Hand-over note: long-range camera quadcopter

I visited a dealer who equips survey and film crews. He needs a ready-to-fly 7-inch FPV quadcopter, which the pilot flies through its own nose camera. He expects to sell 300 a year at a middling price: above hobby kits, well below cinema craft.

The crews fly in dry weather from grass and gravel, and they crash. They must be able to change a broken arm, or a rotor with a bent shaft, beside the car with hand tools and no soldering. The dealer promises spares for five years, so he doesn't want to depend on one catalogue motor staying on sale.

What it must do:
- Lift 20 N with each rotor at full throttle, in bursts of a few seconds.
- Cruise for 10 minutes on a 3300 mAh pack.
- Weigh no more than 650 g without battery and action camera.
- Fit a 480 x 480 mm shelf with its propellers on.
- Show the pilot a picture 100° wide with no propeller in it. The camera must tilt by hand from level to 35° up.

What it must take:
- The crews' six-cell packs: 22.2 V, up to 500 g and 135 x 44 x 42 mm, with an XT60 plug.
- An action camera of 160 g on the standard three-lug hinge with an M5 bolt. Its picture must not shake.
- Standard 7-inch propellers with a 5 mm bore.
- The standard 19 mm pilot camera, held by an M2 screw at each side.
- Their ground gear: analogue video at 5.8 GHz and control at 900 MHz. They lose control signal when the craft banks, so one antenna direction isn't enough.
- Satellite positioning.

Processes and suppliers are open.

# The design

## What the thrust does to the craft

My goal is 500 g empty, but aluminium arms and plates bring my estimate to about 560 g. With a 500 g pack and a 160 g camera that is 1.22 kg. Four rotors at 20 N give 80 / 1.22 = 66 m/s², close to 7 g. The pack then presses on its bed with about 35 N and the action camera with 11 N. Each arm carries 20 N at its tip. Hover needs 3 N a rotor.

## Keeping propellers out of the picture

| Layout | Clear picture | Verdict |
|---|---|---|
| Plain X, motors 186 mm apart in a square | about 88° | too narrow |
| Front arms nearly square to the body, rear arms swept back | about 115° | chosen |

The front motors sit at x = -68, y = ±120.5 and the rear ones at x = 129, y = ±117.1, with the nose toward -x. From the level lens, the 89 mm disc starts 59° off the axis; tilting costs a degree or two. Front and rear discs pass 19 mm apart. Over the discs the craft measures 375 x 419 mm.

The battery sets the rear motors' places. With arms 16 mm shorter, at y = ±106, the blades would pass the corners of a full-length pack by about 1 mm in plan; if it slipped aft, they could cut it and set it alight. To clear a 44 mm wide pack wherever it slides, the motors need 22 + 89 = 111 mm. I add 6 mm: 5 for a pack strapped on off the middle and 1 for the arm, whose bend at full thrust leans the disc inward by about 0.8 mm. Thrust bends the blades upward, which doesn't widen the disc. With the pack against the camera mount, the rear blades clear it by 16 mm and the front ones by 11 mm. The longer arms cost about 3 g in all.

## Arms that come off

A frame cut in one piece would save screws, but one broken arm would scrap it and mean stripping the craft. So four separate arms are clamped between a bottom plate and a deck, two M3 screws each. Left and right roots butt on the centre line, and the plates carry the bending across as two skins 8.25 mm apart: 20 x 120.5 / 8.25 = 292 N in each.

Each arm is 6 mm thick and 9.4 mm wide at the waist, with a channel 6 wide and 4.2 deep along its underside. The channels save about 34 g in all. A solid arm of the same section area would be 3.3 mm thick, with under a third of the stiffness (28 against 95 mm⁴).

The rear arm is the worse case. Where the waist ends, 91 mm from the motor, 20 x 91 / 25.6 mm³ = 71 MPa, far below the yield of 7075-T6, about 500 MPa, and under half its fatigue strength, about 160 MPa. Taken as waist all the way to the plates, it bends about 2.8 mm. If its two screws alone held it, the outer one would see 20 x 160 / 11 = 291 N, or 58 MPa on 5.03 mm², little for an M3 of class 8.8, which yields at 640 MPa.

Carbon laminate would save an estimated 55 g. The mass limit doesn't need that, and aluminium plate costs less.

## A motor with lasting spares

A complete catalogue motor is the easy choice, but its bells and shafts vanish with the model. I buy the wound stator, magnets and bearings, and make the base, bell cap, magnet ring and shaft.

| Per rotor | Needed | Available |
|---|---|---|
| Torque at 20 N | 362 W ideal / 0.6 assumed efficiency / 2,251 rad/s = 0.27 N m | 0.30 N m peak |
| Voltage at 21,500 rpm | 21,500 / 1,300 = 16.5 V, plus winding loss | 22.2 V, less the pack's sag |
| M2 shaft screw | 20 N / 2.07 mm² = 10 MPa | 640 MPa yield at class 8.8, ample beside the preload |

The propeller sits directly on the bell; a gear would add mass and a wearing piece. Thrust runs from propeller nut to shaft, then through the end screw and washer into the lower 684 bearing, which bears up against a shoulder in the base. A 10 mm hole in the arm gives access to that end screw, so bell and shaft come off together while the wound stator stays soldered.

## Two cameras, two mountings

The pilot's camera hangs between two cheeks, clamped by its M2 screws. It tilts from -20° to 41°, where it meets the plates.

The action camera's mount rests on a 3 mm silicone pad. Its screws clamp the top plate through 5 mm spacers, so tightening them squeezes the pad by only 0.2 mm.

## Battery, boards and antennas

The pack lies on top, under two straps; below, the craft would land on it. The speed controller and flight controller stand on silicone dampers on the common 30.5 mm hole pattern. The video transmitter sits behind them.

One control dipole lies across the tail. The other leans at 45° in a fore-and-aft plane, so a bank doesn't blind both. It passes about 8 mm from the front left disc, so its holder ends in a wedge that can't turn. The video mast and satellite receiver share the tail holder.

Three leads run along each arm under tape. A cable tie holds the battery leads and capacitor to the deck, so a pull on the plug doesn't reach the solder.

## Materials and processes at 300 a year

This volume pays for no moulds or dies.

| Pieces | Material | Process | What it asks of the shape |
|---|---|---|---|
| Arms | aluminium 7075-T6 | routed, anodised | channel from one side, so left and right differ |
| Bottom plate 2.5, deck 2 | aluminium 6061-T6 | routed, anodised | rounded inside corners |
| Top plate, cheeks, 2 | phenolic laminate | routed | cutter reliefs at tabs and slots |
| Camera mount, tail holder, dipole bracket and holder | PA12 | powder printed | play at fits, ribs for grip |
| Motor base, bell cap | aluminium 7075-T6 | turned, milled, anodised | round forms first |
| Magnet ring | steel 11SMnPb30 | turned, plated | plain tube |
| Shaft | stainless 420 | turned, hardened, ground | one 4 mm journal |
| Pads | rubber, silicone | laser cut | flat outlines |
| Standoff bumpers | TPU | sawn tube | plain rings |
| Two boards | FR4 | etched, placed, reflowed | 30.5 mm pattern |

Propellers, standoffs, the pilot's camera, radios, antennas, straps and fasteners are bought.

## Building and mending

The deck gets its press nuts, rear standoffs and board screws first. It then lies upside down while arms and bottom plate go on. Motors, boards, radios, camera cage and tail follow; the top plate closes the body, and propellers come last.

To change an arm, the crew cuts its tape, takes four screws out of the motor and two out of the root, and draws the arm out lengthways. The front root is notched so that it slides past a board screw's head.  The motor stays on its leads.

## Check against the brief

| Target | Verdict |
|---|---|
| 20 N a rotor | to be tested; torque margin about 10%, and 22.2 - 16.5 = 5.7 V must cover winding loss and sag |
| 10 min cruise | to be tested; 73 Wh x 0.8 / 270 W = 13 min |
| 650 g | to be tested; estimate 560 g |
| 480 x 480 mm | met, 375 x 419 |
| 100° clear picture | propellers stay outside about 115°; the bought camera's own lens angle is to be tested |
| Tilt 0 to 35° | met, -20 to 41° |
| Pack size | met in length; a full-length pack leaves the rear blades 16 mm in plan, and 117.1 - 111 = 6 mm if it slips aft. Not yet in width: pack and strap reach 22 + 1.5 = 23.5 mm and the side antenna's holder starts at 23.6 mm, which leaves only 0.1 mm, so the holder must be cut back by 1 mm |
| XT60 plug | mates with the packs; its load at full throttle is to be tested |
| Steady action camera picture | to be tested |
| Arm change without solder | met |
| Rotor change without solder | to be tested; a bent shaft must still draw out through both bearings |
| Spares not tied to one motor | met for base, bell and shaft; wound stators must be stocked |
| Standard propellers, pilot camera, action camera hinge | met: M5 shaft, M2 screws at 19 mm, three lugs |
| 5.8 GHz video, 900 MHz control, positioning | met by bought units; control in a bank to be tested |
| Middling price | not costed; parts and labour have still to be priced |

Weak spots, which all stay open:
- A pack that lies more than 5 mm off the middle and also slips aft can still meet the rear blades, which can cut it and set it alight. The crew must centre it against the camera mount and draw both straps tight. That isn't enough: the top plate needs side guides that hold the pack within those 5 mm, and within 1 mm on the left, where the side antenna's holder stands.
- The XT60 is rated for 60 A, and four motors at their peak draw 168 A. Full throttle is for seconds only. The flight controller must still be set to throttle back to 60 A after 3 s above it, and to allow the next burst after 25 s at the cruising 12 A. The mean square is then (168² x 3 + 12² x 25) / 28 = 3,150 A², below the 3,600 of a steady 60 A. How long the plug stands 168 A without overheating has to be tested before release; if it is less than 3 s, the burst must get shorter, and the craft then misses the few seconds at full throttle that the brief asks for, unless the dealer agrees to a larger plug.
- The speed controller has no heat sink and relies on the propellers' wash. Its temperature in bursts must be measured, and a sink added if it overheats.
- The bells are open and the magnets run 0.22 mm from the stator, so grit can get in. The openings need mesh, to be tried on gravel.
- Printed nylon is tough but not soft; hard landings reach the antennas. If drop tests break the holders, the tail holder must be printed in TPU, and the side antenna's stem, which must stay stiff beside the propeller, must be made thicker.

design.py (build123d, millimetres) builds the pieces and their assembly, and ends with product, the parts list, where each made piece names the folder of its shop programs. Its other words: bodies: what moves as one, the first standing still; joins: how the copies of a body hold; joints: a tree, each at 0 in the pose drawn; holds_by: the pair that keeps a setting, or hand, or load; stops: copies that meet at the end of a range; cables: drawn only; order: each copy with the way it comes from, and how far; show: about six seconds of the product at work; in_place: wound, tied or threaded where it sits; carries: the load of its use; yearly: how many are made in a year; spec: the ratings, loads, sizes and flows of such a product; drives: what moves each axis; tools: tool points with their payload; balances: it walks, flies, swims or balances. Part 1 of 2:

FILE: design.py
import functools
import math

from build123d import *


# The nose points to -x.

# Levels
BUTTON_HEAD = 1.65
BOTTOM_T, ARM_T, DECK_T, TOP_T, CHEEK_T = 2.5, 6, 2, 2, 2
SHORT_POST, POST_D, POST_THREAD = 20, 5, 8
LONG_POST = ARM_T + DECK_T + SHORT_POST
Z_BOTTOM = BUTTON_HEAD
Z_ARM = Z_BOTTOM + BOTTOM_T
Z_DECK = Z_ARM + ARM_T
Z_BAY = Z_DECK + DECK_T
Z_TOP = Z_BAY + SHORT_POST
Z_ROOF = Z_TOP + TOP_T

# Plan; places on the left side, mirrored for the right
FRONT_MOTOR, REAR_MOTOR = (-68, -120.5), (129, -117.1)  # the rear discs clear a battery that slips aft
FRONT_HEADING, REAR_HEADING = -106.5, -44
NOSE_X, CAGE_X, CAGE_Y = -97, -56, 13.5
MID_X, MID_Y = 3.5, 15.5
TAIL_X, TAIL_Y = 92.5, 10.5
STACK_X, VTX_X = -30, 58
STACK_PITCH = 30.5  # standard 30.5 x 30.5 M3 board pattern
M3_CLEAR, M2_CLEAR, PRESS_NUT_HOLE = 3.2, 2.2, 4.2
INSIDE_R, PRINT_PLAY, TOP_HALF = 1.2, 0.3, 19.5

# Arms, measured outward from the motor axis: (distance, half width, corner radius)
ARM_PAD = [(23, 0, 4), (11.2, 7.2, 3), (9.6, 10.6, 2.5), (4.5, 10.6, 2.5), (0, 8.6, 3), (-4.5, 10.6, 2.5), (-10, 10.6, 3), (-12.5, 6.3, 6), (-28, 4.7, 40)]
TAPE_W, TAPE_T, TAPE_HALF = 19, 0.3, (5.3, 6.2)
FRONT_TAPE, REAR_TAPE = -66, -101
FRONT_SHANK = [(-52, 4.7, 60), (FRONT_TAPE, TAPE_HALF[0], 0), (FRONT_TAPE - TAPE_W, TAPE_HALF[1], 0)]
REAR_SHANK = [(-91, 4.7, 60), (REAR_TAPE, TAPE_HALF[0], 0), (REAR_TAPE - TAPE_W, TAPE_HALF[1], 0), (-122.5, 6.3, 1.6), (-124, 8, 1)]
FRONT_ROOT = [(-37.4, 0, 1.5), (-43, -19.3, 3), (-50.5, -17.1, 1), (-50.5, -20, 2), (-49.3, -26, 8)], [(-33.5, -27, 30), (-27.5, -14, 8), (-27.5, 0, 2)]  # notched round the stack screw's head, so that the arm draws out
REAR_ROOT = [(5, 0, 2), (5, -8.5, 4)], [(19.6, 0, 2)]  # left and right roots butt on the centre line
FRONT_SCREWS, REAR_SCREWS = (-110, -120), (-149, -160)
MOTOR_PCD = 19  # 2807 motor foot: four M3 on a 19 mm circle
ARM_BOLT, ARM_CENTRE_HOLE, MOTOR_WASHER = 3.1, 10, 0.5
CHANNEL_W, CHANNEL_DEPTH, CHANNEL_R = 6, 4.2, 1  # lightening channel along the underside
CHANNEL_TIP, FRONT_CHANNEL, REAR_CHANNEL = 17.5, -99, -140  # it ends short of the clamped root

# Plate outlines, right half from nose to tail: (x, y, corner radius)
BOTTOM_EDGE = [(-91, 0, 4), (-100.5, 10, 3), (-100.5, 17, 3.5), (-92, 17, 4), (-89, 16.3, 4), (-64, 16.3, 4), (-61, 17.7, 4), (-53, 17.7, 4), (-50, 20, 3), (-33, 20, 4), (-25, 11.5, 6), (6, 11.5, 8), (19, 19, 4), (27.5, 18, 4), (29, 9, 4), (22, 3, 3)]
DECK_EDGE = [(-50.5, 20, 4), (-32, 20, 6), (-26, 18, 8), (-20, 20, 6), (-10, 20, 5), (-5, 18, 6), (0, 19.5, 6), (26, 19.5, 5), (31, 17.5, 8), (37, 17.5, 3), (39.5, 19, 3), (46, 19, 3), (49, 13.5, 3), (67, 13.5, 3), (70, 19, 3), (76.5, 19, 3), (79.5, 13.5, 3), (86, 13.5, 6), (89, 14.7, 6), (96.7, 14.7, 4)]
TOP_EDGE = [(-93.5, 0, 3), (-102, 10.5, 4), (-102, 18.5, 4.5), (-91, 18.5, 8), (-87, 17.5, 8), (-66, 17.5, 8), (-60, TOP_HALF, 10), (32, TOP_HALF, 10), (48, 15, 10), (76, 15, 2), (78, 13.5, 2), (85, 13.5, 4), (88, 15, 4), (97, 15, 4.4), (97, 6, 3), (94.5, 3, 3)]
PAD_EDGE = [(-53, 2.5, 2), (-41, 20, 3), (-2.5, 20, 1), (-0.5, 11.5, 1.5), (7.5, 11.5, 1.5), (8.5, 17.5, 1.5), (14, 17.5, 1), (15.5, 20, 1), (32, 20, 10), (48, 15, 10), (78, 15, 1)]
MOUNT_EDGE = [(-93, 0, 3), (-102.3, 10.5, 4.5), (-102.3, 19, 5), (-91, 19, 8), (-86, 17.7, 8), (-67, 17.7, 8), (-62, 19, 8), (-50.7, 19, 5), (-50.7, 10.5, 4.5), (-60.5, 0, 3)]
BOTTOM_WINDOWS = [(-84, -58, 12), (-25, 4, 13)]  # from, to, width
DECK_WINDOWS = [(-48, -40, 18), (-26, -3, 20), (46, 70, 16), (74, 86, 14)]  # air for the speed controller and the transmitter
WINDOW_R = 3.5
HEX_X, HEX_STEP, HEX_ACROSS, HEX_R, HEX_ROWS = -46.5, 9.9, 11.2, 4.1, 9
VENT_X, VENT_Y, VENT_L, VENT_W = 60.5, 6, 30, 5.5
PAD_T, DAMPING_T, MOUNT_T = 2, 3, 2.6  # the pad keeps the battery off the screw heads
SPACER_D, SPACER_L, SPACER_HOLE, PAD_SQUEEZE = 4.5, 5, 4.6, 0.2  # the mount's screws clamp the top plate through spacers, which set the squeeze of the pad (about 10 Shore A)
Z_MOUNT, HEAD_SEAT_D = Z_ROOF + DAMPING_T - PAD_SQUEEZE, 6.4

# Camera cage; micro camera standard: 19 wide, M2 at the sides
CAMERA_W, CAMERA_L, LENS_D, LENS_REACH = 19, 14, 14, 18
CAMERA_X, CAMERA_Z, CAMERA_TILT = -82, 15.5, 15
CHEEK_FRONT, CHEEK_BACK, CHEEK_WAIST = -92.5, -60.5, 2
TAB_X, TAB_L, TAB_H = -76.5, 12, 1.8
TAB_PLAY, CHEEK_NIP = 0.04, 0.08  # the shoulders stand proud of the standoffs, so that the plates nip them
CHEEK_SLOTS = [(-85, -65.5, 23), (-77.5, -65.5, 17.5), (-74.5, -65.5, 12.6), (-88, -64.5, 7.6)]
CHEEK_HOLES = [(-86.5, 19.5), (-88, 15.5)]
SLOT_W = 2.2
BUMPER_D, BUMPER_BORE, BUMPER_H, POST_GRIP = 8, 4.8, 6.4, 4.95

# Action camera lugs, GoPro standard: lugs 3, gaps 3.2, radius 7.5, M5 bolt
LUG_X, LUG_Z, LUG_R, LUG_T, LUG_GAP, LUG_BOSS, LUG_BOLT, LUG_NUT = -74.5, 13, 7.5, 3, 3.2, 1.8, 5.3, 8.2
LUG_BLEND = 2

# Motor, 2807 outrunner; heights from the arm's top
FOOT_T, FOOT_R, FOOT_W, FOOT_HUB = 3.8, 13.5, 6.4, 7.5
TUBE_D, STATOR_SEAT_D, BEARING_SHOULDER = 12, 13.6, 7.8
BEARING_BORE, BEARING_D, BEARING_W = 4, 9, 4  # 684 ball bearing
BEARING_Z, BEARING_SEAT = (3.5, 10.3), 8.99  # seats N7
TUBE_TOP = BEARING_Z[1] + BEARING_W
STATOR_D, STATOR_H, STATOR_Z, TEETH, TOOTH_W, YOKE_R = 28, 7, 6.3, 12, 2.2, 8
POLES, MAGNET_T, MAGNET_ARC, GLUE = 14, 1.15, 19, 0.03
BELL_D, RING_Z, RING_H = 33.4, 6, 8.5
RING_WALL = 1.3
RING_BORE = BELL_D - 2 * RING_WALL
RING_TOP = RING_Z + RING_H
RIM_R, RIM_Z, CAP_INSIDE_R = 15.3, 17, 14.4
WINDOW_Z = 15.2  # the windows stop above the spigot, which keeps its whole wall
SPIGOT_Z, SPIGOT_PRESS, SPIGOT_LEAD = STATOR_Z + STATOR_H, 0.06, 0.2  # the magnets stop against the spigot
COMB_L, NOTCH_ARC = 2, MAGNET_ARC + 0.3  # the spigot runs on as a comb, whose teeth space the magnets
COMB_Z = SPIGOT_Z - COMB_L
SEAT_Z, SEAT_D, SPOT_D, CAP_BORE, CONE_Z, CAP_WEB = 20.3, 12, 9, 5.5, 19.3, 1.3
SPOKES = 5
WINDOW = [(6.9, -1.5, 1.2), (13, -7.5, 1.3), (15.6, 0, 12), (13, 7.5, 1.3), (6.9, 1.5, 1.2)]
SLIM_WINDOW = [(6.6, -1.7, 0.9), (12.6, -0.85, 0.8), (12.6, 0.85, 0.8), (6.6, 1.7, 0.9)]
ORING_GAP, COLLAR_D, COLLAR_T, PRESS = 0.85, 7, 1.85, 0.03
COLLAR_Z = TUBE_TOP + ORING_GAP
BOSS_Z = COLLAR_Z + COLLAR_T
SHAFT_TOP, PROP_THREAD, THREAD_Z, SHAFT_HOLLOW, HOLLOW_DEPTH = 34, 5, 25.5, 2.5, 9
END_THREAD, END_DRILL, END_DEPTH, END_WASHER = 2, 1.6, 7.5, 0.3

# Propeller, 7 x 4.2: (radius, leading edge, trailing edge, blade angle, thickness, height of the chord's middle)
PROP_R, HUB_D, HUB_H, HUB_BORE, HUB_DRAFT = 89, 13.7, 7, 5.05, 1
BLADE_ROOT = [(1.5, 4.2, 4.2, 0, 3.5, 3.2), (6.3, 5.4, 5.4, 7, 5.4, 3.2), (7.6, 5.6, 5.3, 13, 4.1, 3.4), (9.4, 6.4, 5.7, 17, 3.5, 3.7)]  # it flares into the hub
BLADE = BLADE_ROOT + [(13, 7.8, 6.8, 21, 3, 4.2), (20, 9.5, 8.2, 24, 2.4, 4.6), (30, 10.6, 8.9, 23, 2, 4.8), (42, 10.3, 8.5, 21, 1.7, 4.3), (54, 9.2, 7.6, 17.5, 1.45, 3.7), (66, 7.7, 6.5, 14.5, 1.2, 3.2), (78, 6, 5.4, 12.5, 1, 2.9), (90, 4, 4.3, 11, 0.8, 2.6)]
AEROFOIL = [(0, 0, 0), (0.25, 0.65, 0.55), (0.5, 0.97, 0.9), (0.72, 0.93, 1), (0.9, 0.48, 0.72), (0.97, 0.16, 0.34), (1, 0, 0)]  # along the chord, camber, thickness
CAMBER, EDGE_LAND = 0.035, 0.25
BLADE_ANGLES = (-41.5, 39.5, 83, 106)

# Boards and their dampers
BOARD_T, BOARD_HOLE, BOARD_R = 1.6, 4, 3.5
ESC_L, ESC_W, FC_W = 44, 44, 38
NUT_H, THIN_NUT_H, DAMPER_D, DAMPER_H = 2.4, 1.5, 6.4, 6.6  # the stack screws stand through the top nuts, even through nuts 1.8 high
Z_ESC = Z_BAY + NUT_H + (DAMPER_H - BOARD_T) / 2
Z_FC, Z_CAP = Z_ESC + DAMPER_H, Z_ESC + BOARD_T + 0.3
ESC_TOP, FC_TOP = Z_ESC + BOARD_T, Z_FC + BOARD_T
PHASE_PITCH, PHASE_Y = 3.9, 20
PACK_VOLTS, SUSTAINED_AMPS = 25.2, 60  # a full 6S pack; the plug's rating
BATTERY_PAD_X, BATTERY_PAD_Y, CAP_LEAD_Y = 19, 7.5, 2.5
ESC_SOCKET_Y, CAMERA_SOCKET_Y, REAR_SOCKET_PITCH, SOCKET_Z = -3.5, 7, 8.35, 1.5
CAP_D, CAP_L, CAP_X, CAP_TAPE_X, CAP_TAPE = 10, 20, -6, 3.5, (9, 7, 3)
TIE_X, TIE_HOLE_Y, TIE_LEAD_Y, TIE_W, TIE_T = 2, 6.2, 6.9, 2.5, 1  # a cable tie straps battery leads and capacitor to the deck
VTX_T, VTX_HALF, VTX_SINK, VTX_SOCKET_Y = 1.2, STACK_PITCH / 2 + 3.2, (23, 28, 6.2), 8
RX_SIZE, RX_X, RX_Y = (19, 14, 4.5), 27, -3  # beside the way of the transmitter's plug
Z_VTX = Z_BAY + THIN_NUT_H
PLUG_AT, PLUG_W, PLUG_H, PLUG_L, PLUG_SHEATH, PLUG_PINS = (52.5, -9.5), 15.6, 8.1, 16, 5, 7.2  # XT60
Z_PLUG = Z_VTX + VTX_T + VTX_SINK[2] + PLUG_H / 2

# Tail
HOLDER_FRONT, HOLDER_BACK, HOLDER_HALF, HOLDER_H, SLEEVE_D = -4.5, 11.5, 15, 17.5, 8.6
MAST_AT, MAST_LEAN, MAST_WALL = (13.5, 0, 17), 25, 3
SMA_D, SMA_PITCH, SMA_HEX = 6.35, 0.706, 8  # SMA, 1/4-36
SMA_WASHER, SMA_NUT, SMA_FACE, SMA_SOCKET = 0.5, 1.8, 8, 5  # the antenna seats on the jack's face, clear of its nut
MAST_L, MAST_D, RADOME_D, RADOME_L = 107, 5.4, 13, 20
TRAY_AT, TRAY_TILT, TRAY_W, TRAY_H, TRAY_FLOOR = (17, 0, 7.4), 13.5, 25, 8.4, 1.4
WIRE_WAY, CLIP_HALF, CLIP_MOUTH, CLIP_OPEN = 2.6, 9, 5.6, 11
GPS_WAY_Y, GPS_WAY_W, GPS_WAY_H = 8.3, 5.6, 3.6  # it passes the lead's plug
SH_PLUG = (2, 5, 2.8)  # a four-way JST SH plug, as far as it stands out of its socket
GPS_W, GPS_T, PATCH_W, PATCH_T = 22, 4.6, 21, 4
DIPOLE_AT, DIPOLE_SWEEP, DIPOLE_D, DIPOLE_HALF, CLIP_D = (20, 0, 1.8), 11.5, 6.5, 74, 9.4

# Side dipole
STEM_Y, STEM_D, BRACKET_W, BRACKET_H = -29, 6, 8.4, 10
SOCKET_FLOOR, STEM_FOOT, STEM_SCREW, STEM_PILOT, STEM_PILOT_DEPTH = 1.5, 2.1, 2.2, 1.8, 6
WEDGE_HALF, WEDGE_ANGLE = 1.8, 15
BRACKET_SPACER_D, BRACKET_SPACER_BORE = 8, 5.2  # the bracket stands on it, under the top plate
RIB_R, RIB_GRIP = 0.8, 6
KNUCKLE_AT, KNUCKLE_D = (2, 32.5), 13.4
BARREL_AT, BARREL_D, BARREL_L, BARREL_ANGLE = (-10, 36.5), 12.4, 20, 45
Z_BRACKET = Z_TOP - BRACKET_H

# Straps, outer faces as (y, z above the top plate's underside, corner radius)
STRAP_W, STRAP_T = 20, 1.5
FRONT_STRAP_X, REAR_STRAP_X, REAR_STRAP_SKEW = -10, 60, 15
FRONT_LOOP = [(-21.7, -1.5, 1.8), (23, -1.5, 6), (35, 9.5, 15), (41, 21, 7), (37.5, 28.5, 2), (18, 19, 40), (0, 11.5, 40), (-21.7, 5.6, 1.8)]
FRONT_FLAP = [(38, 27), (37, 30), (26, 27), (13, 21.5), (-4, 15.5), (-4.5, 13), (13, 17), (26, 22)]
REAR_LOOP = [(-24, -1.5, 6), (22, -1.5, 10), (36, 11, 20), (42, 23, 10), (41, 30, 3), (27, 35.5, 30), (3, 38.5, 25), (-14, 31.5, 25), (-26, 17, 18)]
REAR_FLAP = [(41.5, 29), (41, 32), (28, 38), (12, 40.5), (-2, 40.5), (-2, 38), (12, 36.8), (27, 34.5)]
FRONT_BUCKLE, REAR_BUCKLE = (38.3, 27.8, 110), (41, 29.8, 100)
BUCKLE_BAR, FOLD_R, FOLD_RIBS = 3.45, 2.4, 7

# Leads
PHASE_WIRE, BATTERY_WIRE, SIGNAL_WIRE, COAX, FINE_COAX = 2.3, 4.2, 0.8, 1.8, 1.2
PAD_WIRE = ESC_TOP + BATTERY_WIRE / 2
SLEEVE_FROM, SLEEVE_TO = -27, -15
MENU_PLUG_AT, MENU_PLUG = (-62, -19, 29.5), (8.5, 4, 3.5)

ON_BASE = (Align.CENTER, Align.CENTER, Align.MIN)
UNDER_TOP = (Align.CENTER, Align.CENTER, Align.MAX)


def outline(corners):
    """A flat face through corners (x, y, radius), each rounded by a tangent arc."""
    if sum(a[0] * b[1] - a[1] * b[0] for a, b in zip(corners, corners[1:] + corners[:1])) < 0:
        corners = corners[::-1]
    points, ends = [Vector(x, y) for x, y, _ in corners], []
    for k, (corner, (_, _, radius)) in enumerate(zip(points, corners)):
        back, on = (points[k - 1] - corner).normalized(), (points[(k + 1) % len(points)] - corner).normalized()
        run = radius * math.tan(math.acos(max(-1, min(1, -back.dot(on)))) / 2)
        ends.append((corner + back * run, corner + on * run, -back))
    with BuildSketch(mode=Mode.PRIVATE) as sketch:
        edges = [Edge.make_tangent_arc(start, way, end) for start, end, way in ends if (end - start).length > 1e-6]
        edges += [Edge.make_line(a[1], b[0]) for a, b in zip(ends, ends[1:] + ends[:1])]
        add(Face(Wire(edges)))
    return sketch.sketch


def both_sides(half):
    return half + [(x, -y, r) for x, y, r in reversed(half) if y]


def pair(x, y):
    return [(x, -y), (x, y)]


def square(x):
    return pair(x - STACK_PITCH / 2, STACK_PITCH / 2) + pair(x + STACK_PITCH / 2, STACK_PITCH / 2)


def turned(profile):
    """The half section (radius, height) of a round piece, ready to revolve about Z."""
    with BuildSketch(Plane.XZ, mode=Mode.PRIVATE) as sketch:
        Polygon(*profile, align=None)
    return sketch.sketch


def on_arm(motor, heading, along, across=0):
    c, s = math.cos(math.radians(heading)), math.sin(math.radians(heading))
    return motor[0] + along * c - across * s, motor[1] + along * s + across * c


def from_motor(motor, heading, x, y):
    return on_arm((0, 0), -heading, x - motor[0], y - motor[1])


CAGE_POSTS = pair(NOSE_X, CAGE_Y) + pair(CAGE_X, CAGE_Y)
DECK_POSTS = pair(MID_X, MID_Y) + pair(TAIL_X, TAIL_Y)
STACK_HOLES, VTX_HOLES = square(STACK_X), square(VTX_X)
TIE_HOLES = pair(TIE_X, TIE_HOLE_Y)
ARM_HOLES = [p for motor, heading, screws in ((FRONT_MOTOR, FRONT_HEADING, FRONT_SCREWS), (REAR_MOTOR, REAR_HEADING, REAR_SCREWS)) for u in screws for x, y in [on_arm(motor, heading, u)] for p in pair(x, -y)]
MOTOR_HOLES = [on_arm((0, 0), 45 + 90 * k, MOTOR_PCD / 2) for k in range(4)]
CHEEK_Y = (CAMERA_W + CHEEK_T) / 2
HEXES = [(HEX_X + HEX_STEP * row, HEX_ACROSS * k) for row in range(HEX_ROWS) for k in ((0,) if row in (0, HEX_ROWS - 1) else (-0.5, 0.5) if row % 2 else (-1, 0, 1))]
MAST_PLANE = Plane(Location(MAST_AT, (0, MAST_LEAN, 0)))
TRAY_PLANE = Plane(Location(TRAY_AT, (0, TRAY_TILT, 0)))
BARREL_PLANE = Plane(Location((BARREL_AT[0], 0, BARREL_AT[1]), (0, 90 - BARREL_ANGLE, 0)))


# Frame


def arm_channel(end):
    with BuildPart(mode=Mode.PRIVATE) as part:
        with BuildSketch():
            with Locations(((CHANNEL_TIP + end) / 2, 0)):
                SlotOverall(CHANNEL_TIP - end, CHANNEL_W)
        extrude(amount=CHANNEL_DEPTH)
        fillet(part.edges().group_by(Axis.Z)[-1], CHANNEL_R)
    return part.part


def arm(motor, heading, shank, root, screws, channel_end):
    """A left arm; its x runs outward through the motor's axis."""
    side = ARM_PAD + shank
    ahead, behind = ([(*from_motor(motor, heading, x, y), r) for x, y, r in part] for part in root)
    with BuildPart() as part:
        with BuildSketch():
            add(outline(side + behind + ahead + [(u, -v, r) for u, v, r in reversed(side) if v]))
            Circle(ARM_CENTRE_HOLE / 2, mode=Mode.SUBTRACT)
            add(outline([(9.5, -2.9, INSIDE_R), (15.5, 0, INSIDE_R), (9.5, 2.9, INSIDE_R)]), mode=Mode.SUBTRACT)
            with Locations(*MOTOR_HOLES):
                Circle(M3_CLEAR / 2, mode=Mode.SUBTRACT)
            with Locations(*[(u, 0) for u in screws]):
                Circle(ARM_BOLT / 2, mode=Mode.SUBTRACT)
        extrude(amount=ARM_T)
        add(arm_channel(channel_end), mode=Mode.SUBTRACT)
    return part.part


def make_front_arm():
    return arm(FRONT_MOTOR, FRONT_HEADING, FRONT_SHANK, FRONT_ROOT, FRONT_SCREWS, FRONT_CHANNEL)


def make_rear_arm():
    return arm(REAR_MOTOR, REAR_HEADING, REAR_SHANK, REAR_ROOT, REAR_SCREWS, REAR_CHANNEL)


def make_right_front_arm():
    return mirror(make_front_arm(), Plane.XZ)


def make_right_rear_arm():
    return mirror(make_rear_arm(), Plane.XZ)


def tab_slots():
    """Square-ended by a cutter relief across each end; the inner wall lies on the cheek"""
    with BuildSketch(mode=Mode.PRIVATE) as sketch:
        with Locations(*pair(TAB_X, (CAMERA_W + SLOT_W) / 2)):
            Rectangle(TAB_L - SLOT_W, SLOT_W)
            with GridLocations(TAB_L - SLOT_W, 0, 2, 1):
                SlotOverall(2 * SLOT_W, SLOT_W, rotation=90)
    return sketch.sketch


def lightening(windows):
    with BuildSketch(mode=Mode.PRIVATE) as sketch:
        for start, end, width in windows:
            with Locations(((start + end) / 2, 0)):
                RectangleRounded(end - start, width, WINDOW_R)
    return sketch.sketch


def battery_bed_windows():
    with BuildSketch(mode=Mode.PRIVATE) as sketch:
        with Locations(*HEXES):
            RegularPolygon(HEX_R, 6)
        fillet(sketch.vertices(), INSIDE_R)
        with Locations(*pair(VENT_X, VENT_Y)):
            RectangleRounded(VENT_L, VENT_W, INSIDE_R)
    return sketch.sketch


def make_bottom_plate():
    with BuildPart() as part:
        with BuildSketch():
            add(outline(both_sides(BOTTOM_EDGE)))
            add(tab_slots(), mode=Mode.SUBTRACT)
            add(lightening(BOTTOM_WINDOWS), mode=Mode.SUBTRACT)
            with Locations(*CAGE_POSTS, *STACK_HOLES[:2]):  # the last two pass a key to the stack screws
                Circle(M3_CLEAR / 2, mode=Mode.SUBTRACT)
            with Locations(*ARM_HOLES):
                Circle(ARM_BOLT / 2, mode=Mode.SUBTRACT)
        extrude(amount=BOTTOM_T)
    return part.part


def make_deck():
    with BuildPart() as part:
        with BuildSketch():
            add(outline(both_sides(DECK_EDGE)))
            add(lightening(DECK_WINDOWS), mode=Mode.SUBTRACT)
            with Locations(*DECK_POSTS, *STACK_HOLES, *VTX_HOLES, *TIE_HOLES):
                Circle(M3_CLEAR / 2, mode=Mode.SUBTRACT)
            with Locations(*ARM_HOLES):
                Circle(PRESS_NUT_HOLE / 2, mode=Mode.SUBTRACT)
        extrude(amount=DECK_T)
    return part.part


def make_top_plate():
    with BuildPart() as part:
        with BuildSketch():
            add(outline(both_sides(TOP_EDGE)))
            add(battery_bed_windows(), mode=Mode.SUBTRACT)
            add(tab_slots(), mode=Mode.SUBTRACT)
            with Locations(*CAGE_POSTS, *DECK_POSTS):
                Circle(M3_CLEAR / 2, mode=Mode.SUBTRACT)
        extrude(amount=TOP_T)
    return part.part


def make_camera_cheek():
    """Lies flat; its y is the height in the craft."""
    middle, shoulder, tab_half = (Z_ARM + Z_TOP) / 2, (LONG_POST + CHEEK_NIP) / 2, (TAB_L - TAB_PLAY) / 2
    with BuildPart() as part:
        with BuildSketch():
            edge = [(CHEEK_FRONT, shoulder, 1), (CHEEK_FRONT, 10, 2), (CHEEK_FRONT + CHEEK_WAIST, 7, 3)], [(CHEEK_BACK - CHEEK_WAIST, 7, 3), (CHEEK_BACK, 10, 2), (CHEEK_BACK, shoulder, 1)]
            tab = [(TAB_X + tab_half, shoulder, 0), (TAB_X + tab_half, shoulder + TAB_H, 0.5), (TAB_X - tab_half, shoulder + TAB_H, 0.5), (TAB_X - tab_half, shoulder, 0)]
            upper = edge[1] + tab + edge[0]
            add(outline([(x, middle + y, r) for x, y, r in both_sides(upper)]))
            with Locations((TAB_X, middle)):
                with GridLocations(2 * (tab_half + INSIDE_R), 2 * shoulder, 2, 2):  # cutter reliefs at the tabs
                    Circle(INSIDE_R, mode=Mode.SUBTRACT)
            for start, end, height in CHEEK_SLOTS:
                with Locations(((start + end) / 2, height)):
                    SlotOverall(end - start, SLOT_W, mode=Mode.SUBTRACT)
            with Locations((CAMERA_X, CAMERA_Z), *CHEEK_HOLES):
                Circle(M2_CLEAR / 2, mode=Mode.SUBTRACT)
        extrude(amount=CHEEK_T)
    return part.part


def make_bumper():
    return make_ring(BUMPER_BORE, BUMPER_D, BUMPER_H)


def make_battery_pad():
    with BuildPart() as part:
        with BuildSketch():
            add(outline(both_sides(PAD_EDGE)))
            add(battery_bed_windows(), mode=Mode.SUBTRACT)
        extrude(amount=PAD_T)
    return part.part


def mount_base():
    with BuildSketch(mode=Mode.PRIVATE) as sketch:
        add(outline(both_sides(MOUNT_EDGE)))
        with Locations(*CAGE_POSTS):
            Circle(SPACER_HOLE / 2, mode=Mode.SUBTRACT)
    return sketch.sketch


def make_damping_pad():
    with BuildPart() as part:
        extrude(mount_base(), DAMPING_T)
    return part.part


def make_action_camera_mount():
    half = 1.5 * LUG_T + LUG_GAP
    near, top, foot = Plane.XZ.offset(half + LUG_BOSS), LUG_Z + LUG_R + 1, MOUNT_T - 1
    with BuildPart(mode=Mode.PRIVATE) as lugs:
        with BuildSketch(Plane.XZ):
            with BuildLine():
                ahead, behind = (LUG_X - 13, MOUNT_T), (LUG_X + 11, MOUNT_T)
                crown = CenterArc((LUG_X, LUG_Z), LUG_R, 12, 158)
                flank = Line(crown @ 0, crown @ 0 - (crown % 0) * 9)
                TangentArc(flank @ 1, behind, tangent=flank % 1)
                TangentArc(crown @ 1, ahead, tangent=crown % 1)
                Line(ahead, behind)
            make_face()
        extrude(amount=2 * half, both=True)
        with BuildSketch(Plane.YZ):  # the outer faces blend into the base
            left, right, run = -half - LUG_BOSS, half, LUG_BLEND + 0.5
            add(outline([(left - run, foot, 0), (left - run, MOUNT_T, 0), (left, MOUNT_T, LUG_BLEND), (left, top, 0), (right, top, 0), (right, MOUNT_T, LUG_BLEND), (right + run, MOUNT_T, 0), (right + run, foot, 0)]))
        extrude(amount=2 * LUG_X, mode=Mode.INTERSECT)
    with BuildPart() as part:
        extrude(mount_base(), MOUNT_T)
        chamfer(part.faces().sort_by(Axis.Z)[-1].outer_wire().edges(), 0.6)
        add(lugs.part)
        with Locations(*[(x, y, Z_ROOF + SPACER_L - Z_MOUNT) for x, y in CAGE_POSTS]):
            Cylinder(HEAD_SEAT_D / 2, MOUNT_T, align=ON_BASE, mode=Mode.SUBTRACT)
        with Locations(*[(LUG_X, y, MOUNT_T + 1) for y in (-(LUG_T + LUG_GAP) / 2, (LUG_T + LUG_GAP) / 2)]):
            Box(30, LUG_GAP, 30, align=ON_BASE, mode=Mode.SUBTRACT)
        with BuildSketch(near):
            with Locations((LUG_X, LUG_Z)):
                RegularPolygon(LUG_NUT / 2, 6, major_radius=False, rotation=30)
        extrude(amount=-3, mode=Mode.SUBTRACT)
        with Locations((LUG_X, 0, LUG_Z)):
            Cylinder(LUG_BOLT / 2, 30, rotation=(90, 0, 0), mode=Mode.SUBTRACT)
    return part.part


# Antenna and GPS holders


def make_tail_holder():
    with BuildPart() as part:
        with BuildSketch():
            add(outline(both_sides([(HOLDER_FRONT, HOLDER_HALF, 4), (HOLDER_BACK, HOLDER_HALF, 3)])))
        extrude(amount=HOLDER_H)
        with BuildSketch():
            add(outline(both_sides([(5.5, HOLDER_HALF, 1), (HOLDER_BACK, HOLDER_HALF, 3)])))
        extrude(amount=-3)
        with Locations(*pair(0, TAIL_Y)):
            Cylinder(SLEEVE_D / 2, SHORT_POST, align=ON_BASE)
        with Locations(MAST_PLANE):
            Cylinder(6.5, 10, align=UNDER_TOP)
        with BuildSketch(Plane.XZ):
            with Locations((DIPOLE_AT[0], DIPOLE_AT[2])):
                Circle(CLIP_D / 2)
            back = DIPOLE_AT[0] + CLIP_D / 2
            Polygon((HOLDER_BACK - 1, -1), (DIPOLE_AT[0], -1), (back, DIPOLE_AT[2]), (back, 6), (HOLDER_BACK - 1, 9.5), align=None)
        extrude(amount=CLIP_HALF, both=True)
        with Locations(TRAY_PLANE):
            Box(TRAY_W, TRAY_W + 1, 2 * TRAY_H, align=(Align.MIN, Align.CENTER, Align.MIN), mode=Mode.SUBTRACT)
        with BuildSketch(TRAY_PLANE):  # tray for the GPS module
            add(outline(both_sides([(-9, TRAY_W / 2, 0), (TRAY_W, TRAY_W / 2, 1.5)])))
        extrude(amount=TRAY_H)
        with Locations(TRAY_PLANE.offset(TRAY_FLOOR)):
            with Locations((TRAY_W / 2, 0)):
                Box(GPS_W + 2 * PRINT_PLAY, GPS_W + 2 * PRINT_PLAY, TRAY_H, align=ON_BASE, mode=Mode.SUBTRACT)
            with Locations((-4.5, GPS_WAY_Y)):
                Box(13, GPS_WAY_W, GPS_WAY_H, align=ON_BASE, mode=Mode.SUBTRACT)
            with Locations((0, GPS_WAY_Y)):  # open above the plug, so that the module goes in with its lead on
                Box(5, GPS_WAY_W, TRAY_H, align=ON_BASE, mode=Mode.SUBTRACT)
        with Locations(MAST_PLANE):
            Cylinder(8, 10, align=ON_BASE, mode=Mode.SUBTRACT)
            Cylinder(SMA_D / 2 + 0.15, MAST_WALL, align=UNDER_TOP, mode=Mode.SUBTRACT)
        with BuildSketch(MAST_PLANE.offset(-MAST_WALL)):
            RegularPolygon(SMA_HEX / 2 + 0.15, 6, major_radius=False)
        extrude(amount=-25, mode=Mode.SUBTRACT)
        with BuildSketch(Plane.XY.offset(-3)):  # cable chamber
            add(outline(both_sides([(HOLDER_FRONT - 1, 6.3, 0), (3, 6.3, 0), (6, GPS_WAY_Y + 3, 0), (9, GPS_WAY_Y + 3, 0)])))
        extrude(amount=17, mode=Mode.SUBTRACT)
        with Locations(*pair(0, TAIL_Y)):
            Cylinder(POST_GRIP / 2, SHORT_POST, align=ON_BASE, mode=Mode.SUBTRACT)
        with Locations(DIPOLE_AT):
            Cylinder(RIB_GRIP / 2, 30, rotation=(90, 0, 0), mode=Mode.SUBTRACT)
            Cylinder(DIPOLE_D / 2, CLIP_OPEN, rotation=(90, 0, 0), mode=Mode.SUBTRACT)
            Box(CLIP_MOUTH, 30, CLIP_D, align=UNDER_TOP, mode=Mode.SUBTRACT)
            Box(DIPOLE_D, CLIP_OPEN, CLIP_D, align=UNDER_TOP, mode=Mode.SUBTRACT)  # barbs and a tight bore at the ends only, which bite into the antenna's soft centre
            Box(14, WIRE_WAY, 8, align=(Align.MAX, Align.CENTER, Align.MAX), mode=Mode.SUBTRACT)
            Cylinder(WIRE_WAY / 2, 14, rotation=(0, -90, 0), align=ON_BASE, mode=Mode.SUBTRACT)
    return part.part


def stem(diameter, foot, top):
    """It ends in a wedge, which its screw draws tight in the bracket, so that the dipole can't swing toward the propeller"""
    half = lambda z: WEDGE_HALF + (z - STEM_FOOT) * math.tan(math.radians(WEDGE_ANGLE))
    with BuildPart(mode=Mode.PRIVATE) as part:
        with BuildSketch(Plane.YZ):
            Polygon((-half(foot), foot), (half(foot), foot), (half(top), top), (-half(top), top), align=None)
        extrude(amount=diameter, both=True)
        Cylinder(diameter / 2, top, align=ON_BASE, mode=Mode.INTERSECT)
    return part.part


def make_dipole_bracket():
    reach = STEM_Y + MID_Y
    with BuildPart() as part:
        with BuildSketch():
            SlotCenterPoint((0, reach / 2), (0, reach), BRACKET_W)
            Circle(POST_GRIP / 2, mode=Mode.SUBTRACT)
        extrude(amount=BRACKET_H)
        with Locations((0.5, MID_Y - TOP_HALF, BRACKET_H)):  # a lip against the top plate's edge stops it turning
            Box(BRACKET_W - 1, 2, TOP_T, align=(Align.CENTER, Align.MAX, Align.MIN))
        chamfer(part.edges().group_by(Axis.Z)[-1].sort_by(Axis.Y)[-1], 0.5)
        with Locations((0, reach)):
            add(stem(STEM_D + PRINT_PLAY, SOCKET_FLOOR, BRACKET_H), mode=Mode.SUBTRACT)
            Hole((STEM_SCREW + PRINT_PLAY) / 2)
    return part.part


def make_dipole_holder():
    with BuildPart() as part:
        with Locations(BARREL_PLANE):
            Cylinder(BARREL_D / 2, BARREL_L)
        chamfer(part.edges(Select.LAST).filter_by(GeomType.CIRCLE), 0.5)
        with Locations((KNUCKLE_AT[0], 0, KNUCKLE_AT[1])):
            Sphere(KNUCKLE_D / 2, rotation=(90, 0, 0))
        add(stem(STEM_D, STEM_FOOT, KNUCKLE_AT[1]))
        chamfer(part.edges().group_by(Axis.Z)[0], 0.3)
        with Locations((0, 0, STEM_FOOT)):
            Cylinder(STEM_PILOT / 2, STEM_PILOT_DEPTH, align=ON_BASE, mode=Mode.SUBTRACT)
        with Locations(BARREL_PLANE):
            Cylinder((DIPOLE_D + PRINT_PLAY) / 2, BARREL_L, mode=Mode.SUBTRACT)
            with PolarLocations(RIB_GRIP / 2 + RIB_R, 3, 60):  # ribs bite into the antenna's soft centre
                Cylinder(RIB_R, BARREL_L - 4)
        with Locations(BARREL_PLANE.offset(FINE_COAX / 2 + 0.2)):  # slit for the lead, toward the stem and away from the battery
            Box(BARREL_D / 2 + 0.3, 2, BARREL_L, align=(Align.MIN, Align.CENTER, Align.MAX), mode=Mode.SUBTRACT)
        split(bisect_by=Plane.XZ.offset(0.8 - BARREL_D / 2), keep=Keep.TOP)  # room for the battery strap
    return part.part


# Motor


def motor_foot():
    with BuildSketch(mode=Mode.PRIVATE) as sketch:
        Circle(FOOT_HUB)
        for angle in (45, 135):
            SlotOverall(2 * FOOT_R, FOOT_W, rotation=angle)
        fillet([v for v in sketch.vertices() if abs(math.hypot(v.X, v.Y) - FOOT_HUB) < 0.01], 2.2)
    return sketch.sketch


def make_motor_base():
    r, bore, lead = TUBE_D / 2, BEARING_SEAT / 2, 0.3
    lower = BEARING_Z[0] + BEARING_W
    with BuildPart() as part:
        extrude(motor_foot(), FOOT_T)
        with Locations(*MOTOR_HOLES):
            Hole(1.5)
        revolve(turned([(0, 0), (STATOR_SEAT_D / 2, 0), (STATOR_SEAT_D / 2, STATOR_Z), (r, STATOR_Z), (r, TUBE_TOP - lead), (r - lead, TUBE_TOP), (0, TUBE_TOP)]), Axis.Z)
        revolve(turned([(0, 0), (bore + lead, 0), (bore, lead), (bore, lower), (BEARING_SHOULDER / 2, lower), (BEARING_SHOULDER / 2, BEARING_Z[1]), (bore, BEARING_Z[1]), (bore, TUBE_TOP - lead), (bore + lead, TUBE_TOP), (0, TUBE_TOP)]), Axis.Z, mode=Mode.SUBTRACT)
    return part.part


def make_stator_core():
    with BuildPart() as part:
        with BuildSketch():
            Circle(YOKE_R)
            with PolarLocations(0, TEETH):
                Polygon((7, -TOOTH_W / 2), (12.8, -TOOTH_W / 2), (12.8, -2.9), (15, -2.9), (15, 2.9), (12.8, 2.9), (12.8, TOOTH_W / 2), (7, TOOTH_W / 2), align=None)
            Circle(STATOR_D / 2, mode=Mode.INTERSECT)
            Circle(TUBE_D / 2 + GLUE, mode=Mode.SUBTRACT)
        extrude(amount=STATOR_H)
    return part.part


def make_stator_winding():
    turn, turns, end_turn = 1.1, 4, 1.8
    with BuildPart(mode=Mode.PRIVATE) as coil:
        for k in range(turns):
            with BuildSketch(Plane.YZ.offset(YOKE_R + 0.3 + k * turn)):
                with Locations((0, STATOR_H / 2)):
                    RectangleRounded(4.1 + 0.5 * k, STATOR_H + 2 * end_turn - (0.6, 0.2, 0, 0.4)[k], 1.8)
            extrude(amount=turn)
        Box(30, TOOTH_W, STATOR_H, align=ON_BASE, mode=Mode.SUBTRACT)
    with BuildPart() as part:
        with BuildSketch(Plane.XY.offset(-1.1)):  # wires from coil to coil
            Circle(YOKE_R + 0.9)
            Circle(YOKE_R - 0.3, mode=Mode.SUBTRACT)
        extrude(amount=0.9)
        with PolarLocations(0, TEETH):
            add(coil.part)
    return part.part


def make_magnet():
    outer = RING_BORE / 2 - GLUE
    with BuildPart() as part:
        revolve(turned([(outer - MAGNET_T, 0), (outer, 0), (outer, STATOR_H), (outer - MAGNET_T, STATOR_H)]), Axis.Z, MAGNET_ARC)
    return part.part


def make_magnet_ring():
    with BuildPart() as part:
        Cylinder(BELL_D / 2, RING_H, align=ON_BASE)
        Hole(RING_BORE / 2)
        chamfer(part.edges().group_by(Axis.Z)[-1].sort_by(SortBy.RADIUS)[0], 0.3)
    return part.part


def cap_windows():
    with BuildSketch(mode=Mode.PRIVATE) as sketch:
        with PolarLocations(0, SPOKES):
            add(outline(WINDOW))
        with PolarLocations(0, SPOKES, 180 / SPOKES):
            add(outline(SLIM_WINDOW))
    return sketch.sketch


SPIGOT_R = (RING_BORE + SPIGOT_PRESS) / 2
CAP_OUTSIDE = [(SEAT_D / 2, SEAT_Z), (SEAT_D / 2, CONE_Z), (RIM_R, RIM_Z), (BELL_D / 2, RIM_Z - 1.2), (BELL_D / 2, RING_TOP)]
CAP_SPIGOT = [(SPIGOT_R, RING_TOP), (SPIGOT_R, COMB_Z + SPIGOT_LEAD), (SPIGOT_R - SPIGOT_LEAD, COMB_Z)]
CAP_INSIDE = [(CAP_INSIDE_R, COMB_Z), (CAP_INSIDE_R, RIM_Z - CAP_WEB), (SPOT_D / 2, BOSS_Z)]


def make_bell_cap():
    bore = [(CAP_BORE / 2 + 0.3, BOSS_Z), (CAP_BORE / 2, BOSS_Z + 0.3), (CAP_BORE / 2, SEAT_Z)]
    with BuildPart() as part:
        revolve(turned(CAP_OUTSIDE + CAP_SPIGOT + CAP_INSIDE + bore), Axis.Z)
        with BuildSketch():
            with PolarLocations(0, POLES, MAGNET_ARC / 2):
                Polygon(on_arm((0, 0), -NOTCH_ARC / 2, STATOR_D / 2), on_arm((0, 0), -NOTCH_ARC / 2, BELL_D), on_arm((0, 0), NOTCH_ARC / 2, BELL_D), on_arm((0, 0), NOTCH_ARC / 2, STATOR_D / 2), align=None)
        extrude(amount=SPIGOT_Z, mode=Mode.SUBTRACT)
        with BuildSketch(Plane.XY.offset(WINDOW_Z)):
            add(cap_windows())
        extrude(amount=SEAT_Z - WINDOW_Z, mode=Mode.SUBTRACT)
    return part.part


def make_motor_shaft():
    foot, journal, seat, top = BEARING_Z[0], BEARING_BORE / 2, (CAP_BORE + PRESS) / 2, PROP_THREAD / 2
    with BuildPart() as part:
        revolve(turned([(0, foot), (journal - 0.2, foot), (journal, foot + 0.2), (journal, COLLAR_Z), (COLLAR_D / 2, COLLAR_Z), (COLLAR_D / 2, BOSS_Z), (seat, BOSS_Z), (seat, SEAT_Z - 0.6), (top, SEAT_Z - 0.1), (top, SHAFT_TOP - 0.5), (top - 0.5, SHAFT_TOP), (0, SHAFT_TOP)]), Axis.Z)
        with Locations((0, 0, SHAFT_TOP)):
            Cylinder(SHAFT_HOLLOW / 2, HOLLOW_DEPTH, align=UNDER_TOP, mode=Mode.SUBTRACT)
        with Locations((0, 0, foot)):
            Cylinder(END_DRILL / 2, END_DEPTH, align=ON_BASE, mode=Mode.SUBTRACT)
            Cylinder(END_THREAD / 2, END_DEPTH - 1.5, align=ON_BASE, mode=Mode.SUBTRACT)
    return part.part


# Propellers


def blade_line(row, face):
    """Points across the blade from trailing to leading edge: face 1 is the top, -1 the underside, 0 the camber line."""
    radius, lead, trail, angle, thick, height = row
    chord = lead + trail
    along = lambda s: math.sqrt(radius**2 - ((s - 0.5) * chord) ** 2) if row in BLADE[1:5] else radius  # near the root the sections curve round the hub
    return [Vector(along(s), s * chord - trail, height + (s - 0.5) * chord * math.tan(math.radians(angle)) + CAMBER * chord * camber + face * (EDGE_LAND + (thick - EDGE_LAND) * full) / 2) for s, camber, full in AEROFOIL]


def blade_section(row):
    top, under = blade_line(row, 1), blade_line(row, -1)
    along = [s for s, _, _ in AEROFOIL]
    return Wire([Edge.make_spline(top, parameters=along), Edge.make_line(top[-1], under[-1]), Edge.make_spline(under, parameters=along), Edge.make_line(under[0], top[0])])


def make_anticlockwise_propeller():
    waist, end = HUB_D / 2, HUB_D / 2 - HUB_H / 2 * math.tan(math.radians(HUB_DRAFT))
    with BuildPart(mode=Mode.PRIVATE) as blade:
        add(Solid.make_loft([blade_section(row) for row in BLADE]))
        plan = [(0, -20, 0), (PROP_R - 12, -20, 0), (PROP_R, -3.6, 2), (PROP_R, 2.2, 3), (PROP_R - 20, 20, 0), (0, 20, 0)]
        extrude(outline(plan), 2 * HUB_H, both=True, mode=Mode.INTERSECT)
    with BuildPart() as part:
        revolve(turned([(0, 0), (end, 0), (waist, HUB_H / 2), (end, HUB_H), (0, HUB_H)]), Axis.Z)
        with PolarLocations(0, 2):
            add(blade.part)
        Hole(HUB_BORE / 2)
    return part.part


def make_clockwise_propeller():
    return mirror(make_anticlockwise_propeller(), Plane.XZ)


# Boards


def board(length, width):
    with BuildPart() as part:
        with BuildSketch():
            RectangleRounded(length, width, BOARD_R)
            with Locations(*square(0)):
                Circle(BOARD_HOLE / 2, mode=Mode.SUBTRACT)
        extrude(amount=BOARD_T)
    return part.part


def make_speed_controller():
    return board(ESC_L, ESC_W)


def make_flight_controller():
    return board(FC_W, FC_W)


# Bought units


def make_damper():
    r, waist, flange = DAMPER_D / 2, BOARD_HOLE / 2, (DAMPER_H - BOARD_T) / 2
    with BuildPart() as part:
        revolve(turned([(1.5, 0), (r - 0.5, 0), (r, 0.5), (r, flange), (waist, flange), (waist, flange + BOARD_T), (r, flange + BOARD_T), (r, DAMPER_H - 0.5), (r - 0.5, DAMPER_H), (1.5, DAMPER_H)]), Axis.Z)
    return part.part


def make_camera():
    with BuildPart() as part:
        with BuildSketch(Plane.XZ):
            RectangleRounded(CAMERA_L, CAMERA_W, 2.5)
        extrude(amount=CAMERA_W / 2, both=True)
        with Locations(Plane.YZ.offset(-CAMERA_L / 2)):
            Cylinder(6, 5, align=UNDER_TOP)
        with Locations(Plane.YZ.offset(-LENS_REACH)):
            Cylinder(LENS_D / 2, LENS_REACH - CAMERA_L / 2 - 5, align=ON_BASE)
            chamfer(part.edges().sort_by(Axis.X)[0], 0.8)
            Cylinder(5, 1, align=ON_BASE, mode=Mode.SUBTRACT)
        for side in (1, -1):
            with Locations(Plane((0, side * CAMERA_W / 2, 0), z_dir=(0, side, 0))):
                Hole(1, 4)
    return part.part


def make_lens():
    with BuildPart() as part:
        with BuildSketch(Plane.XZ):
            with BuildLine():
                Polyline((0, 0.9), (0, 0), (5, 0), (5, 0.2))
                RadiusArc((5, 0.2), (0, 0.9), -18.2)
            make_face()
        revolve(axis=Axis.Z)
    return part.part


def make_capacitor():
    with BuildPart() as part:
        with Locations(Plane.YZ):
            Cylinder(CAP_D / 2, CAP_L, align=ON_BASE)
            fillet(part.edges().filter_by(GeomType.CIRCLE), 0.8)
            with Locations((-CAP_LEAD_Y, 0), (CAP_LEAD_Y, 0)):
                Cylinder(0.3, 6, align=UNDER_TOP)
    return part.part


def make_cable_tie():
    """Its head lies under the deck, and its tail is cut off."""
    leg = TIE_HOLE_Y - TIE_T / 2
    side = [(leg, Z_DECK, 0.6), (leg, Z_BAY + 0.4, 2), (TIE_LEAD_Y + 3, PAD_WIRE + 1.7, BATTERY_WIRE / 2)]
    inside = outline(side + [(0, Z_CAP + CAP_D / 2 + 0.05, CAP_D / 2)] + [(-y, z, r) for y, z, r in reversed(side)])
    with BuildPart() as part:
        with BuildSketch(Plane.YZ):
            offset(inside, TIE_T)
            add(inside, mode=Mode.SUBTRACT)
        extrude(amount=TIE_W / 2, both=True)
        with Locations((0, 3, Z_DECK)):
            Box(4.5, 4.5, 3.5, align=UNDER_TOP)
    return part.part


def make_menu_plug():
    length, width, height = MENU_PLUG
    with BuildPart() as part:
        Box(length, width, height, align=(Align.MIN, Align.CENTER, Align.CENTER))
        Box(1, width + 1, height, align=(Align.MIN, Align.CENTER, Align.CENTER))
        with Locations((length, 0, 0)):
            Box(4, width - 1, height - 1, align=(Align.MAX, Align.CENTER, Align.CENTER), mode=Mode.SUBTRACT)
    return part.part

def make_capacitor_tape():
    with BuildPart() as part:
        Box(*CAP_TAPE, align=ON_BASE)
        with Locations((0, 0, Z_CAP - Z_BAY)):
            Cylinder(CAP_D / 2, CAP_L, rotation=(0, 90, 0), mode=Mode.SUBTRACT)
    return part.part


def make_transmitter_board():
    ear = VTX_HALF
    with BuildPart() as part:
        with BuildSketch():
            add(outline(both_sides([(-ear, ear, 3), (-12, ear, 2), (-9.5, 14, 2), (9.5, 14, 2), (12, ear, 2), (ear, ear, 3)])))
            with Locations(*square(0)):
                Circle(M3_CLEAR / 2, mode=Mode.SUBTRACT)
        extrude(amount=VTX_T)
        with Locations((ear - 3, 0, VTX_T), (1.1 - ear, VTX_SOCKET_Y, VTX_T)):  # MMCX socket and signal socket
            Box(2.2, 6, 3.6, align=ON_BASE)
        with Locations((-ear, VTX_SOCKET_Y, VTX_T + 1.8)):
            Box(*SH_PLUG, align=(Align.MAX, Align.CENTER, Align.CENTER))
    return part.part


def make_transmitter_heat_sink():
    length, width, height = VTX_SINK
    with BuildPart() as part:
        with BuildSketch():
            add(outline(both_sides([(-length / 2, width / 2 - 2.6, 0), (3 - length / 2, width / 2 - 2.6, 0), (5 - length / 2, width / 2, 0), (length / 2, width / 2, 2)])))
        extrude(amount=height)
        with Locations((0, 0, height)):
            with GridLocations(0, 3, 1, 8):
                Box(length, 1.5, 2.5, align=UNDER_TOP, mode=Mode.SUBTRACT)
    return part.part


def make_receiver():
    with BuildPart() as part:
        Box(*RX_SIZE, align=ON_BASE)
        fillet(part.edges().filter_by(Axis.X), 1.5)
    return part.part


def make_gps_board():
    with BuildPart() as part:
        Box(GPS_W, GPS_W, GPS_T, align=ON_BASE)
        fillet(part.edges().filter_by(Axis.Z), 1)
        with Locations((1 - GPS_W / 2, GPS_WAY_Y, GPS_WAY_H / 2)):  # the lead's plug in its socket
            Box(SH_PLUG[0] + 1, *SH_PLUG[1:], align=(Align.MAX, Align.CENTER, Align.CENTER))
    return part.part


def make_gps_patch():
    with BuildPart() as part:
        with BuildSketch():
            RectangleRounded(PATCH_W, PATCH_W, 3)
        extrude(amount=PATCH_T)
        chamfer(part.edges().group_by(Axis.Z)[-1], 0.4)
        with Locations((1.5, 0, PATCH_T)):
            Cylinder(1.1, 0.4, align=ON_BASE)
    return part.part


def make_battery_plug():
    def face(less):
        w, h = PLUG_W / 2 - less, PLUG_H / 2 - less
        return Plane.YZ * outline(both_sides([(-w, h, 0.4), (w - 2.6, h, 0.4), (w, h - 2.6, 0.4)]))

    with BuildPart() as part:
        extrude(face(0), PLUG_L)
        extrude(face(0.5), -PLUG_SHEATH)
        extrude(Pos(PLUG_L, 0, 0) * face(0.8), -8, mode=Mode.SUBTRACT)
        with Locations(Plane.YZ.offset(-PLUG_SHEATH)):
            with GridLocations(PLUG_PINS, 0, 2, 1):
                Cylinder(1.75, PLUG_L, align=ON_BASE, mode=Mode.SUBTRACT)
    return part.part


def make_plug_pin():
    with BuildPart() as part:
        Cylinder(1.75, PLUG_L + PLUG_SHEATH - 1, align=ON_BASE)
        chamfer(part.edges().sort_by(Axis.Z)[-1], 0.5)
    return part.part


def make_antenna_jack():
    with BuildPart() as part:
        with BuildSketch(Plane.XY.offset(-MAST_WALL)):
            RegularPolygon(SMA_HEX / 2, 6, major_radius=False)
        extrude(amount=-2)
        revolve(turned([(0, -10), (1.6, -10), (1.6, -7), (2.6, -7), (2.6, -MAST_WALL), (SMA_D / 2, -MAST_WALL), (SMA_D / 2, SMA_FACE), (0, SMA_FACE)]), Axis.Z)
    return part.part


def make_jack_nut():
    with BuildPart() as part:
        with BuildSketch():
            RegularPolygon(SMA_HEX / 2, 6, major_radius=False)
        extrude(amount=SMA_NUT)
        Hole(SMA_D / 2)
    return part.part


def make_video_antenna():
    mast, rim = MAST_D / 2, SMA_FACE - SMA_SOCKET
    with BuildPart() as part:
        revolve(turned([(SMA_D / 2, rim), (5, rim), (5, 9.5), (3.7, 13), (3.7, 29), (mast, 29.5), (mast, MAST_L - 6), (3.9, MAST_L - 1), (3.9, MAST_L), (0, MAST_L), (0, SMA_FACE), (SMA_D / 2, SMA_FACE)]), Axis.Z)
    return part.part


def make_radome():
    with BuildPart() as part:
        Cone(RADOME_D / 2 - 0.4, RADOME_D / 2, RADOME_L, align=ON_BASE)
        fillet(part.edges().filter_by(GeomType.CIRCLE), 1)
    return part.part


def dipole(sweep_back):
    """A 900 MHz T antenna along Z; its whips bend toward +x where they leave the moulded centre."""
    centre, whip = 11, DIPOLE_HALF - 11
    with BuildPart(mode=Mode.PRIVATE) as rod:
        revolve(turned([(0, -1), (2.8, -1), (1.9, 10), (0.9, 10.5), (0.9, whip - 12), (1.7, whip - 11.5), (1.7, whip), (0, whip)]), Axis.Z)
        fillet(rod.edges().filter_by(GeomType.CIRCLE).sort_by(Axis.Z)[-1], 1.5)
    with BuildPart() as part:
        Cylinder(DIPOLE_D / 2, 2 * centre)
        with Locations(Location((0, 0, centre), (0, sweep_back, 0)), Location((0, 0, -centre), (0, 180 - sweep_back, 0))):
            add(rod.part)
    return part.part


def make_tail_dipole():
    return dipole(DIPOLE_SWEEP)


def make_side_dipole():
    return dipole(0)


def make_strap_buckle():
    wire = 1.6
    with BuildPart() as part:
        with BuildSketch():
            RectangleRounded(STRAP_W + 2 * wire + 0.4, 8.5, 2.4)
            RectangleRounded(STRAP_W + 0.4, 8.5 - 2 * wire, 0.8, mode=Mode.SUBTRACT)
        extrude(amount=wire / 2, both=True)
        fillet(part.edges().filter_by(Plane.XY), 0.6)
    return part.part


def buckle_place(y, z, angle):
    return Location((0, y, z), (angle, 0, 0)) * Pos(0, -BUCKLE_BAR, 0)


def strap(loop, flap, buckle):
    with BuildPart() as part:
        with BuildSketch(Plane.YZ):
            band = outline(loop)
            add(band)
            offset(band, -STRAP_T, mode=Mode.SUBTRACT)
            add(outline([(y, z, 0.6 if k % 4 < 2 else 25) for k, (y, z) in enumerate(flap)]))
            folds = [(buckle_place(*buckle) * Pos(0, along, 0)).position for along in (-BUCKLE_BAR, BUCKLE_BAR)]
            with Locations(*[(fold.Y, fold.Z) for fold in folds]):
                Circle(FOLD_R)
        extrude(amount=STRAP_W / 2, both=True)
        with Locations(folds[1]):  # the weave stands up in ribs where the strap folds back
            with GridLocations(STRAP_W / FOLD_RIBS, 0, FOLD_RIBS, 1):
                Torus(FOLD_R - 0.5, 1, rotation=(0, 90, 0))
        add(buckle_place(*buckle) * make_strap_buckle(), mode=Mode.SUBTRACT)
    return part.part


def make_front_strap():
    return strap(FRONT_LOOP, FRONT_FLAP, FRONT_BUCKLE)


def make_rear_strap():
    return strap(REAR_LOOP, REAR_FLAP, REAR_BUCKLE)


def make_arm_tape():
    def wrap(x, half, more):
        crown = ARM_T + PHASE_WIRE + 0.2
        corners = [(-half - more, -more), (half + more, -more), (half + more, ARM_T + more / 2), (1.5 * PHASE_WIRE + more / 2, crown + more), (-1.5 * PHASE_WIRE - more / 2, crown + more), (-half - more, ARM_T + more / 2)]
        return Plane.YZ.offset(x) * outline([(y, z, 0) for y, z in corners])

    with BuildPart() as part:
        loft([wrap(0, TAPE_HALF[0], TAPE_T), wrap(-TAPE_W, TAPE_HALF[1], TAPE_T)], ruled=True)
        loft([wrap(0, TAPE_HALF[0], 0), wrap(-TAPE_W, TAPE_HALF[1], 0)], ruled=True, mode=Mode.SUBTRACT)
    return part.part


def make_lead_sleeve():
    with BuildPart() as part:
        with BuildSketch(Plane.YZ):
            SlotOverall(3 * PHASE_WIRE + 1.5, PHASE_WIRE + 1.5)
            SlotOverall(3 * PHASE_WIRE + 0.3, PHASE_WIRE + 0.3, mode=Mode.SUBTRACT)
        extrude(amount=SLEEVE_TO - SLEEVE_FROM)
    return part.part


# Standard parts


def shank(d, length):
    lead = 0.12 * d
    return [(0, -length), (d / 2 - lead, -length), (d / 2, lead - length), (d / 2, 0)]


@functools.cache
def make_button_screw(length):
    with BuildPart() as part:
        with BuildSketch(Plane.XZ):
            with BuildLine():
                Polyline((1.3, BUTTON_HEAD), (0, BUTTON_HEAD), *shank(3, length), (2.85, 0), (2.85, 0.25))
                RadiusArc((2.85, 0.25), (1.3, BUTTON_HEAD), -2.6)
            make_face()
        revolve(axis=Axis.Z)
        with BuildSketch(Plane.XY.offset(BUTTON_HEAD)):
            RegularPolygon(1, 6, major_radius=False)
        extrude(amount=-1.1, mode=Mode.SUBTRACT)
    return part.part


def make_cap_screw(d, length):
    head, key = {2: (3.8, 1.5), 3: (5.5, 2.5)}[d]
    with BuildPart() as part:
        revolve(turned(shank(d, length) + [(head / 2, 0), (head / 2, 0.9 * d), (head / 2 - 0.08 * d, d), (0, d)]), Axis.Z)
        with BuildSketch(Plane.XY.offset(d)):
            RegularPolygon(key / 2, 6, major_radius=False)
        extrude(amount=-0.55 * d, mode=Mode.SUBTRACT)
    return part.part


def make_stem_screw():
    r = STEM_SCREW / 2
    with BuildPart() as part:
        revolve(turned([(0, -6.5), (0.2, -6.5), (r, -4.75), (r, 0), (2.1, 0), (2.1, 1.05), (1.4, 1.8), (0, 1.8)]), Axis.Z)
        with Locations((0, 0, 1.8)):
            with PolarLocations(0, 2, 0, 180):
                Box(2, 0.5, 0.9, align=UNDER_TOP, mode=Mode.SUBTRACT)
    return part.part


def make_nut(height):
    with BuildPart() as part:
        with BuildSketch():
            RegularPolygon(2.75, 6, major_radius=False)
        extrude(amount=height)
        revolve(turned([(1.5, 0), (2.7, 0), (3.3, 0.4), (3.3, height - 0.4), (2.7, height), (1.5, height)]), Axis.Z, mode=Mode.INTERSECT)
    return part.part


def make_propeller_nut():
    with BuildPart() as part:
        with BuildSketch():
            RegularPolygon(4, 6, major_radius=False)
        extrude(amount=4.2)
        revolve(turned([(0, 0), (5.5, 0), (5.5, 0.7), (3.9, 1.4), (3.9, 5.3), (3.3, 6.1), (0, 6.1)]), Axis.Z)
        Hole(PROP_THREAD / 2)
    return part.part


def make_press_nut():
    with BuildPart() as part:
        revolve(turned([(1.5, -0.9), (PRESS_NUT_HOLE / 2, -0.9), (PRESS_NUT_HOLE / 2, 0), (3.15, 0), (3.15, 1.5), (1.5, 1.5)]), Axis.Z)
    return part.part


def make_standoff(length):
    with BuildPart() as part:
        Cylinder(POST_D / 2, length, align=ON_BASE)
        chamfer(part.edges().filter_by(GeomType.CIRCLE), 0.3)
        Hole(1.25)
        with Locations((0, 0, 0), (0, 0, length - POST_THREAD)):
            Cylinder(1.5, POST_THREAD, align=ON_BASE, mode=Mode.SUBTRACT)
    return part.part


def make_ring(bore, outside, height):
    with BuildPart() as part:
        Cylinder(outside / 2, height, align=ON_BASE)
        Hole(bore / 2)
    return part.part


def make_o_ring():
    with BuildPart() as part:
        Torus(BEARING_BORE / 2 + 0.5, 0.5)
    return part.part


# Places

ARMS = [(FRONT_MOTOR, FRONT_HEADING, -1), (FRONT_MOTOR, FRONT_HEADING, 1), (REAR_MOTOR, REAR_HEADING, -1), (REAR_MOTOR, REAR_HEADING, 1)]
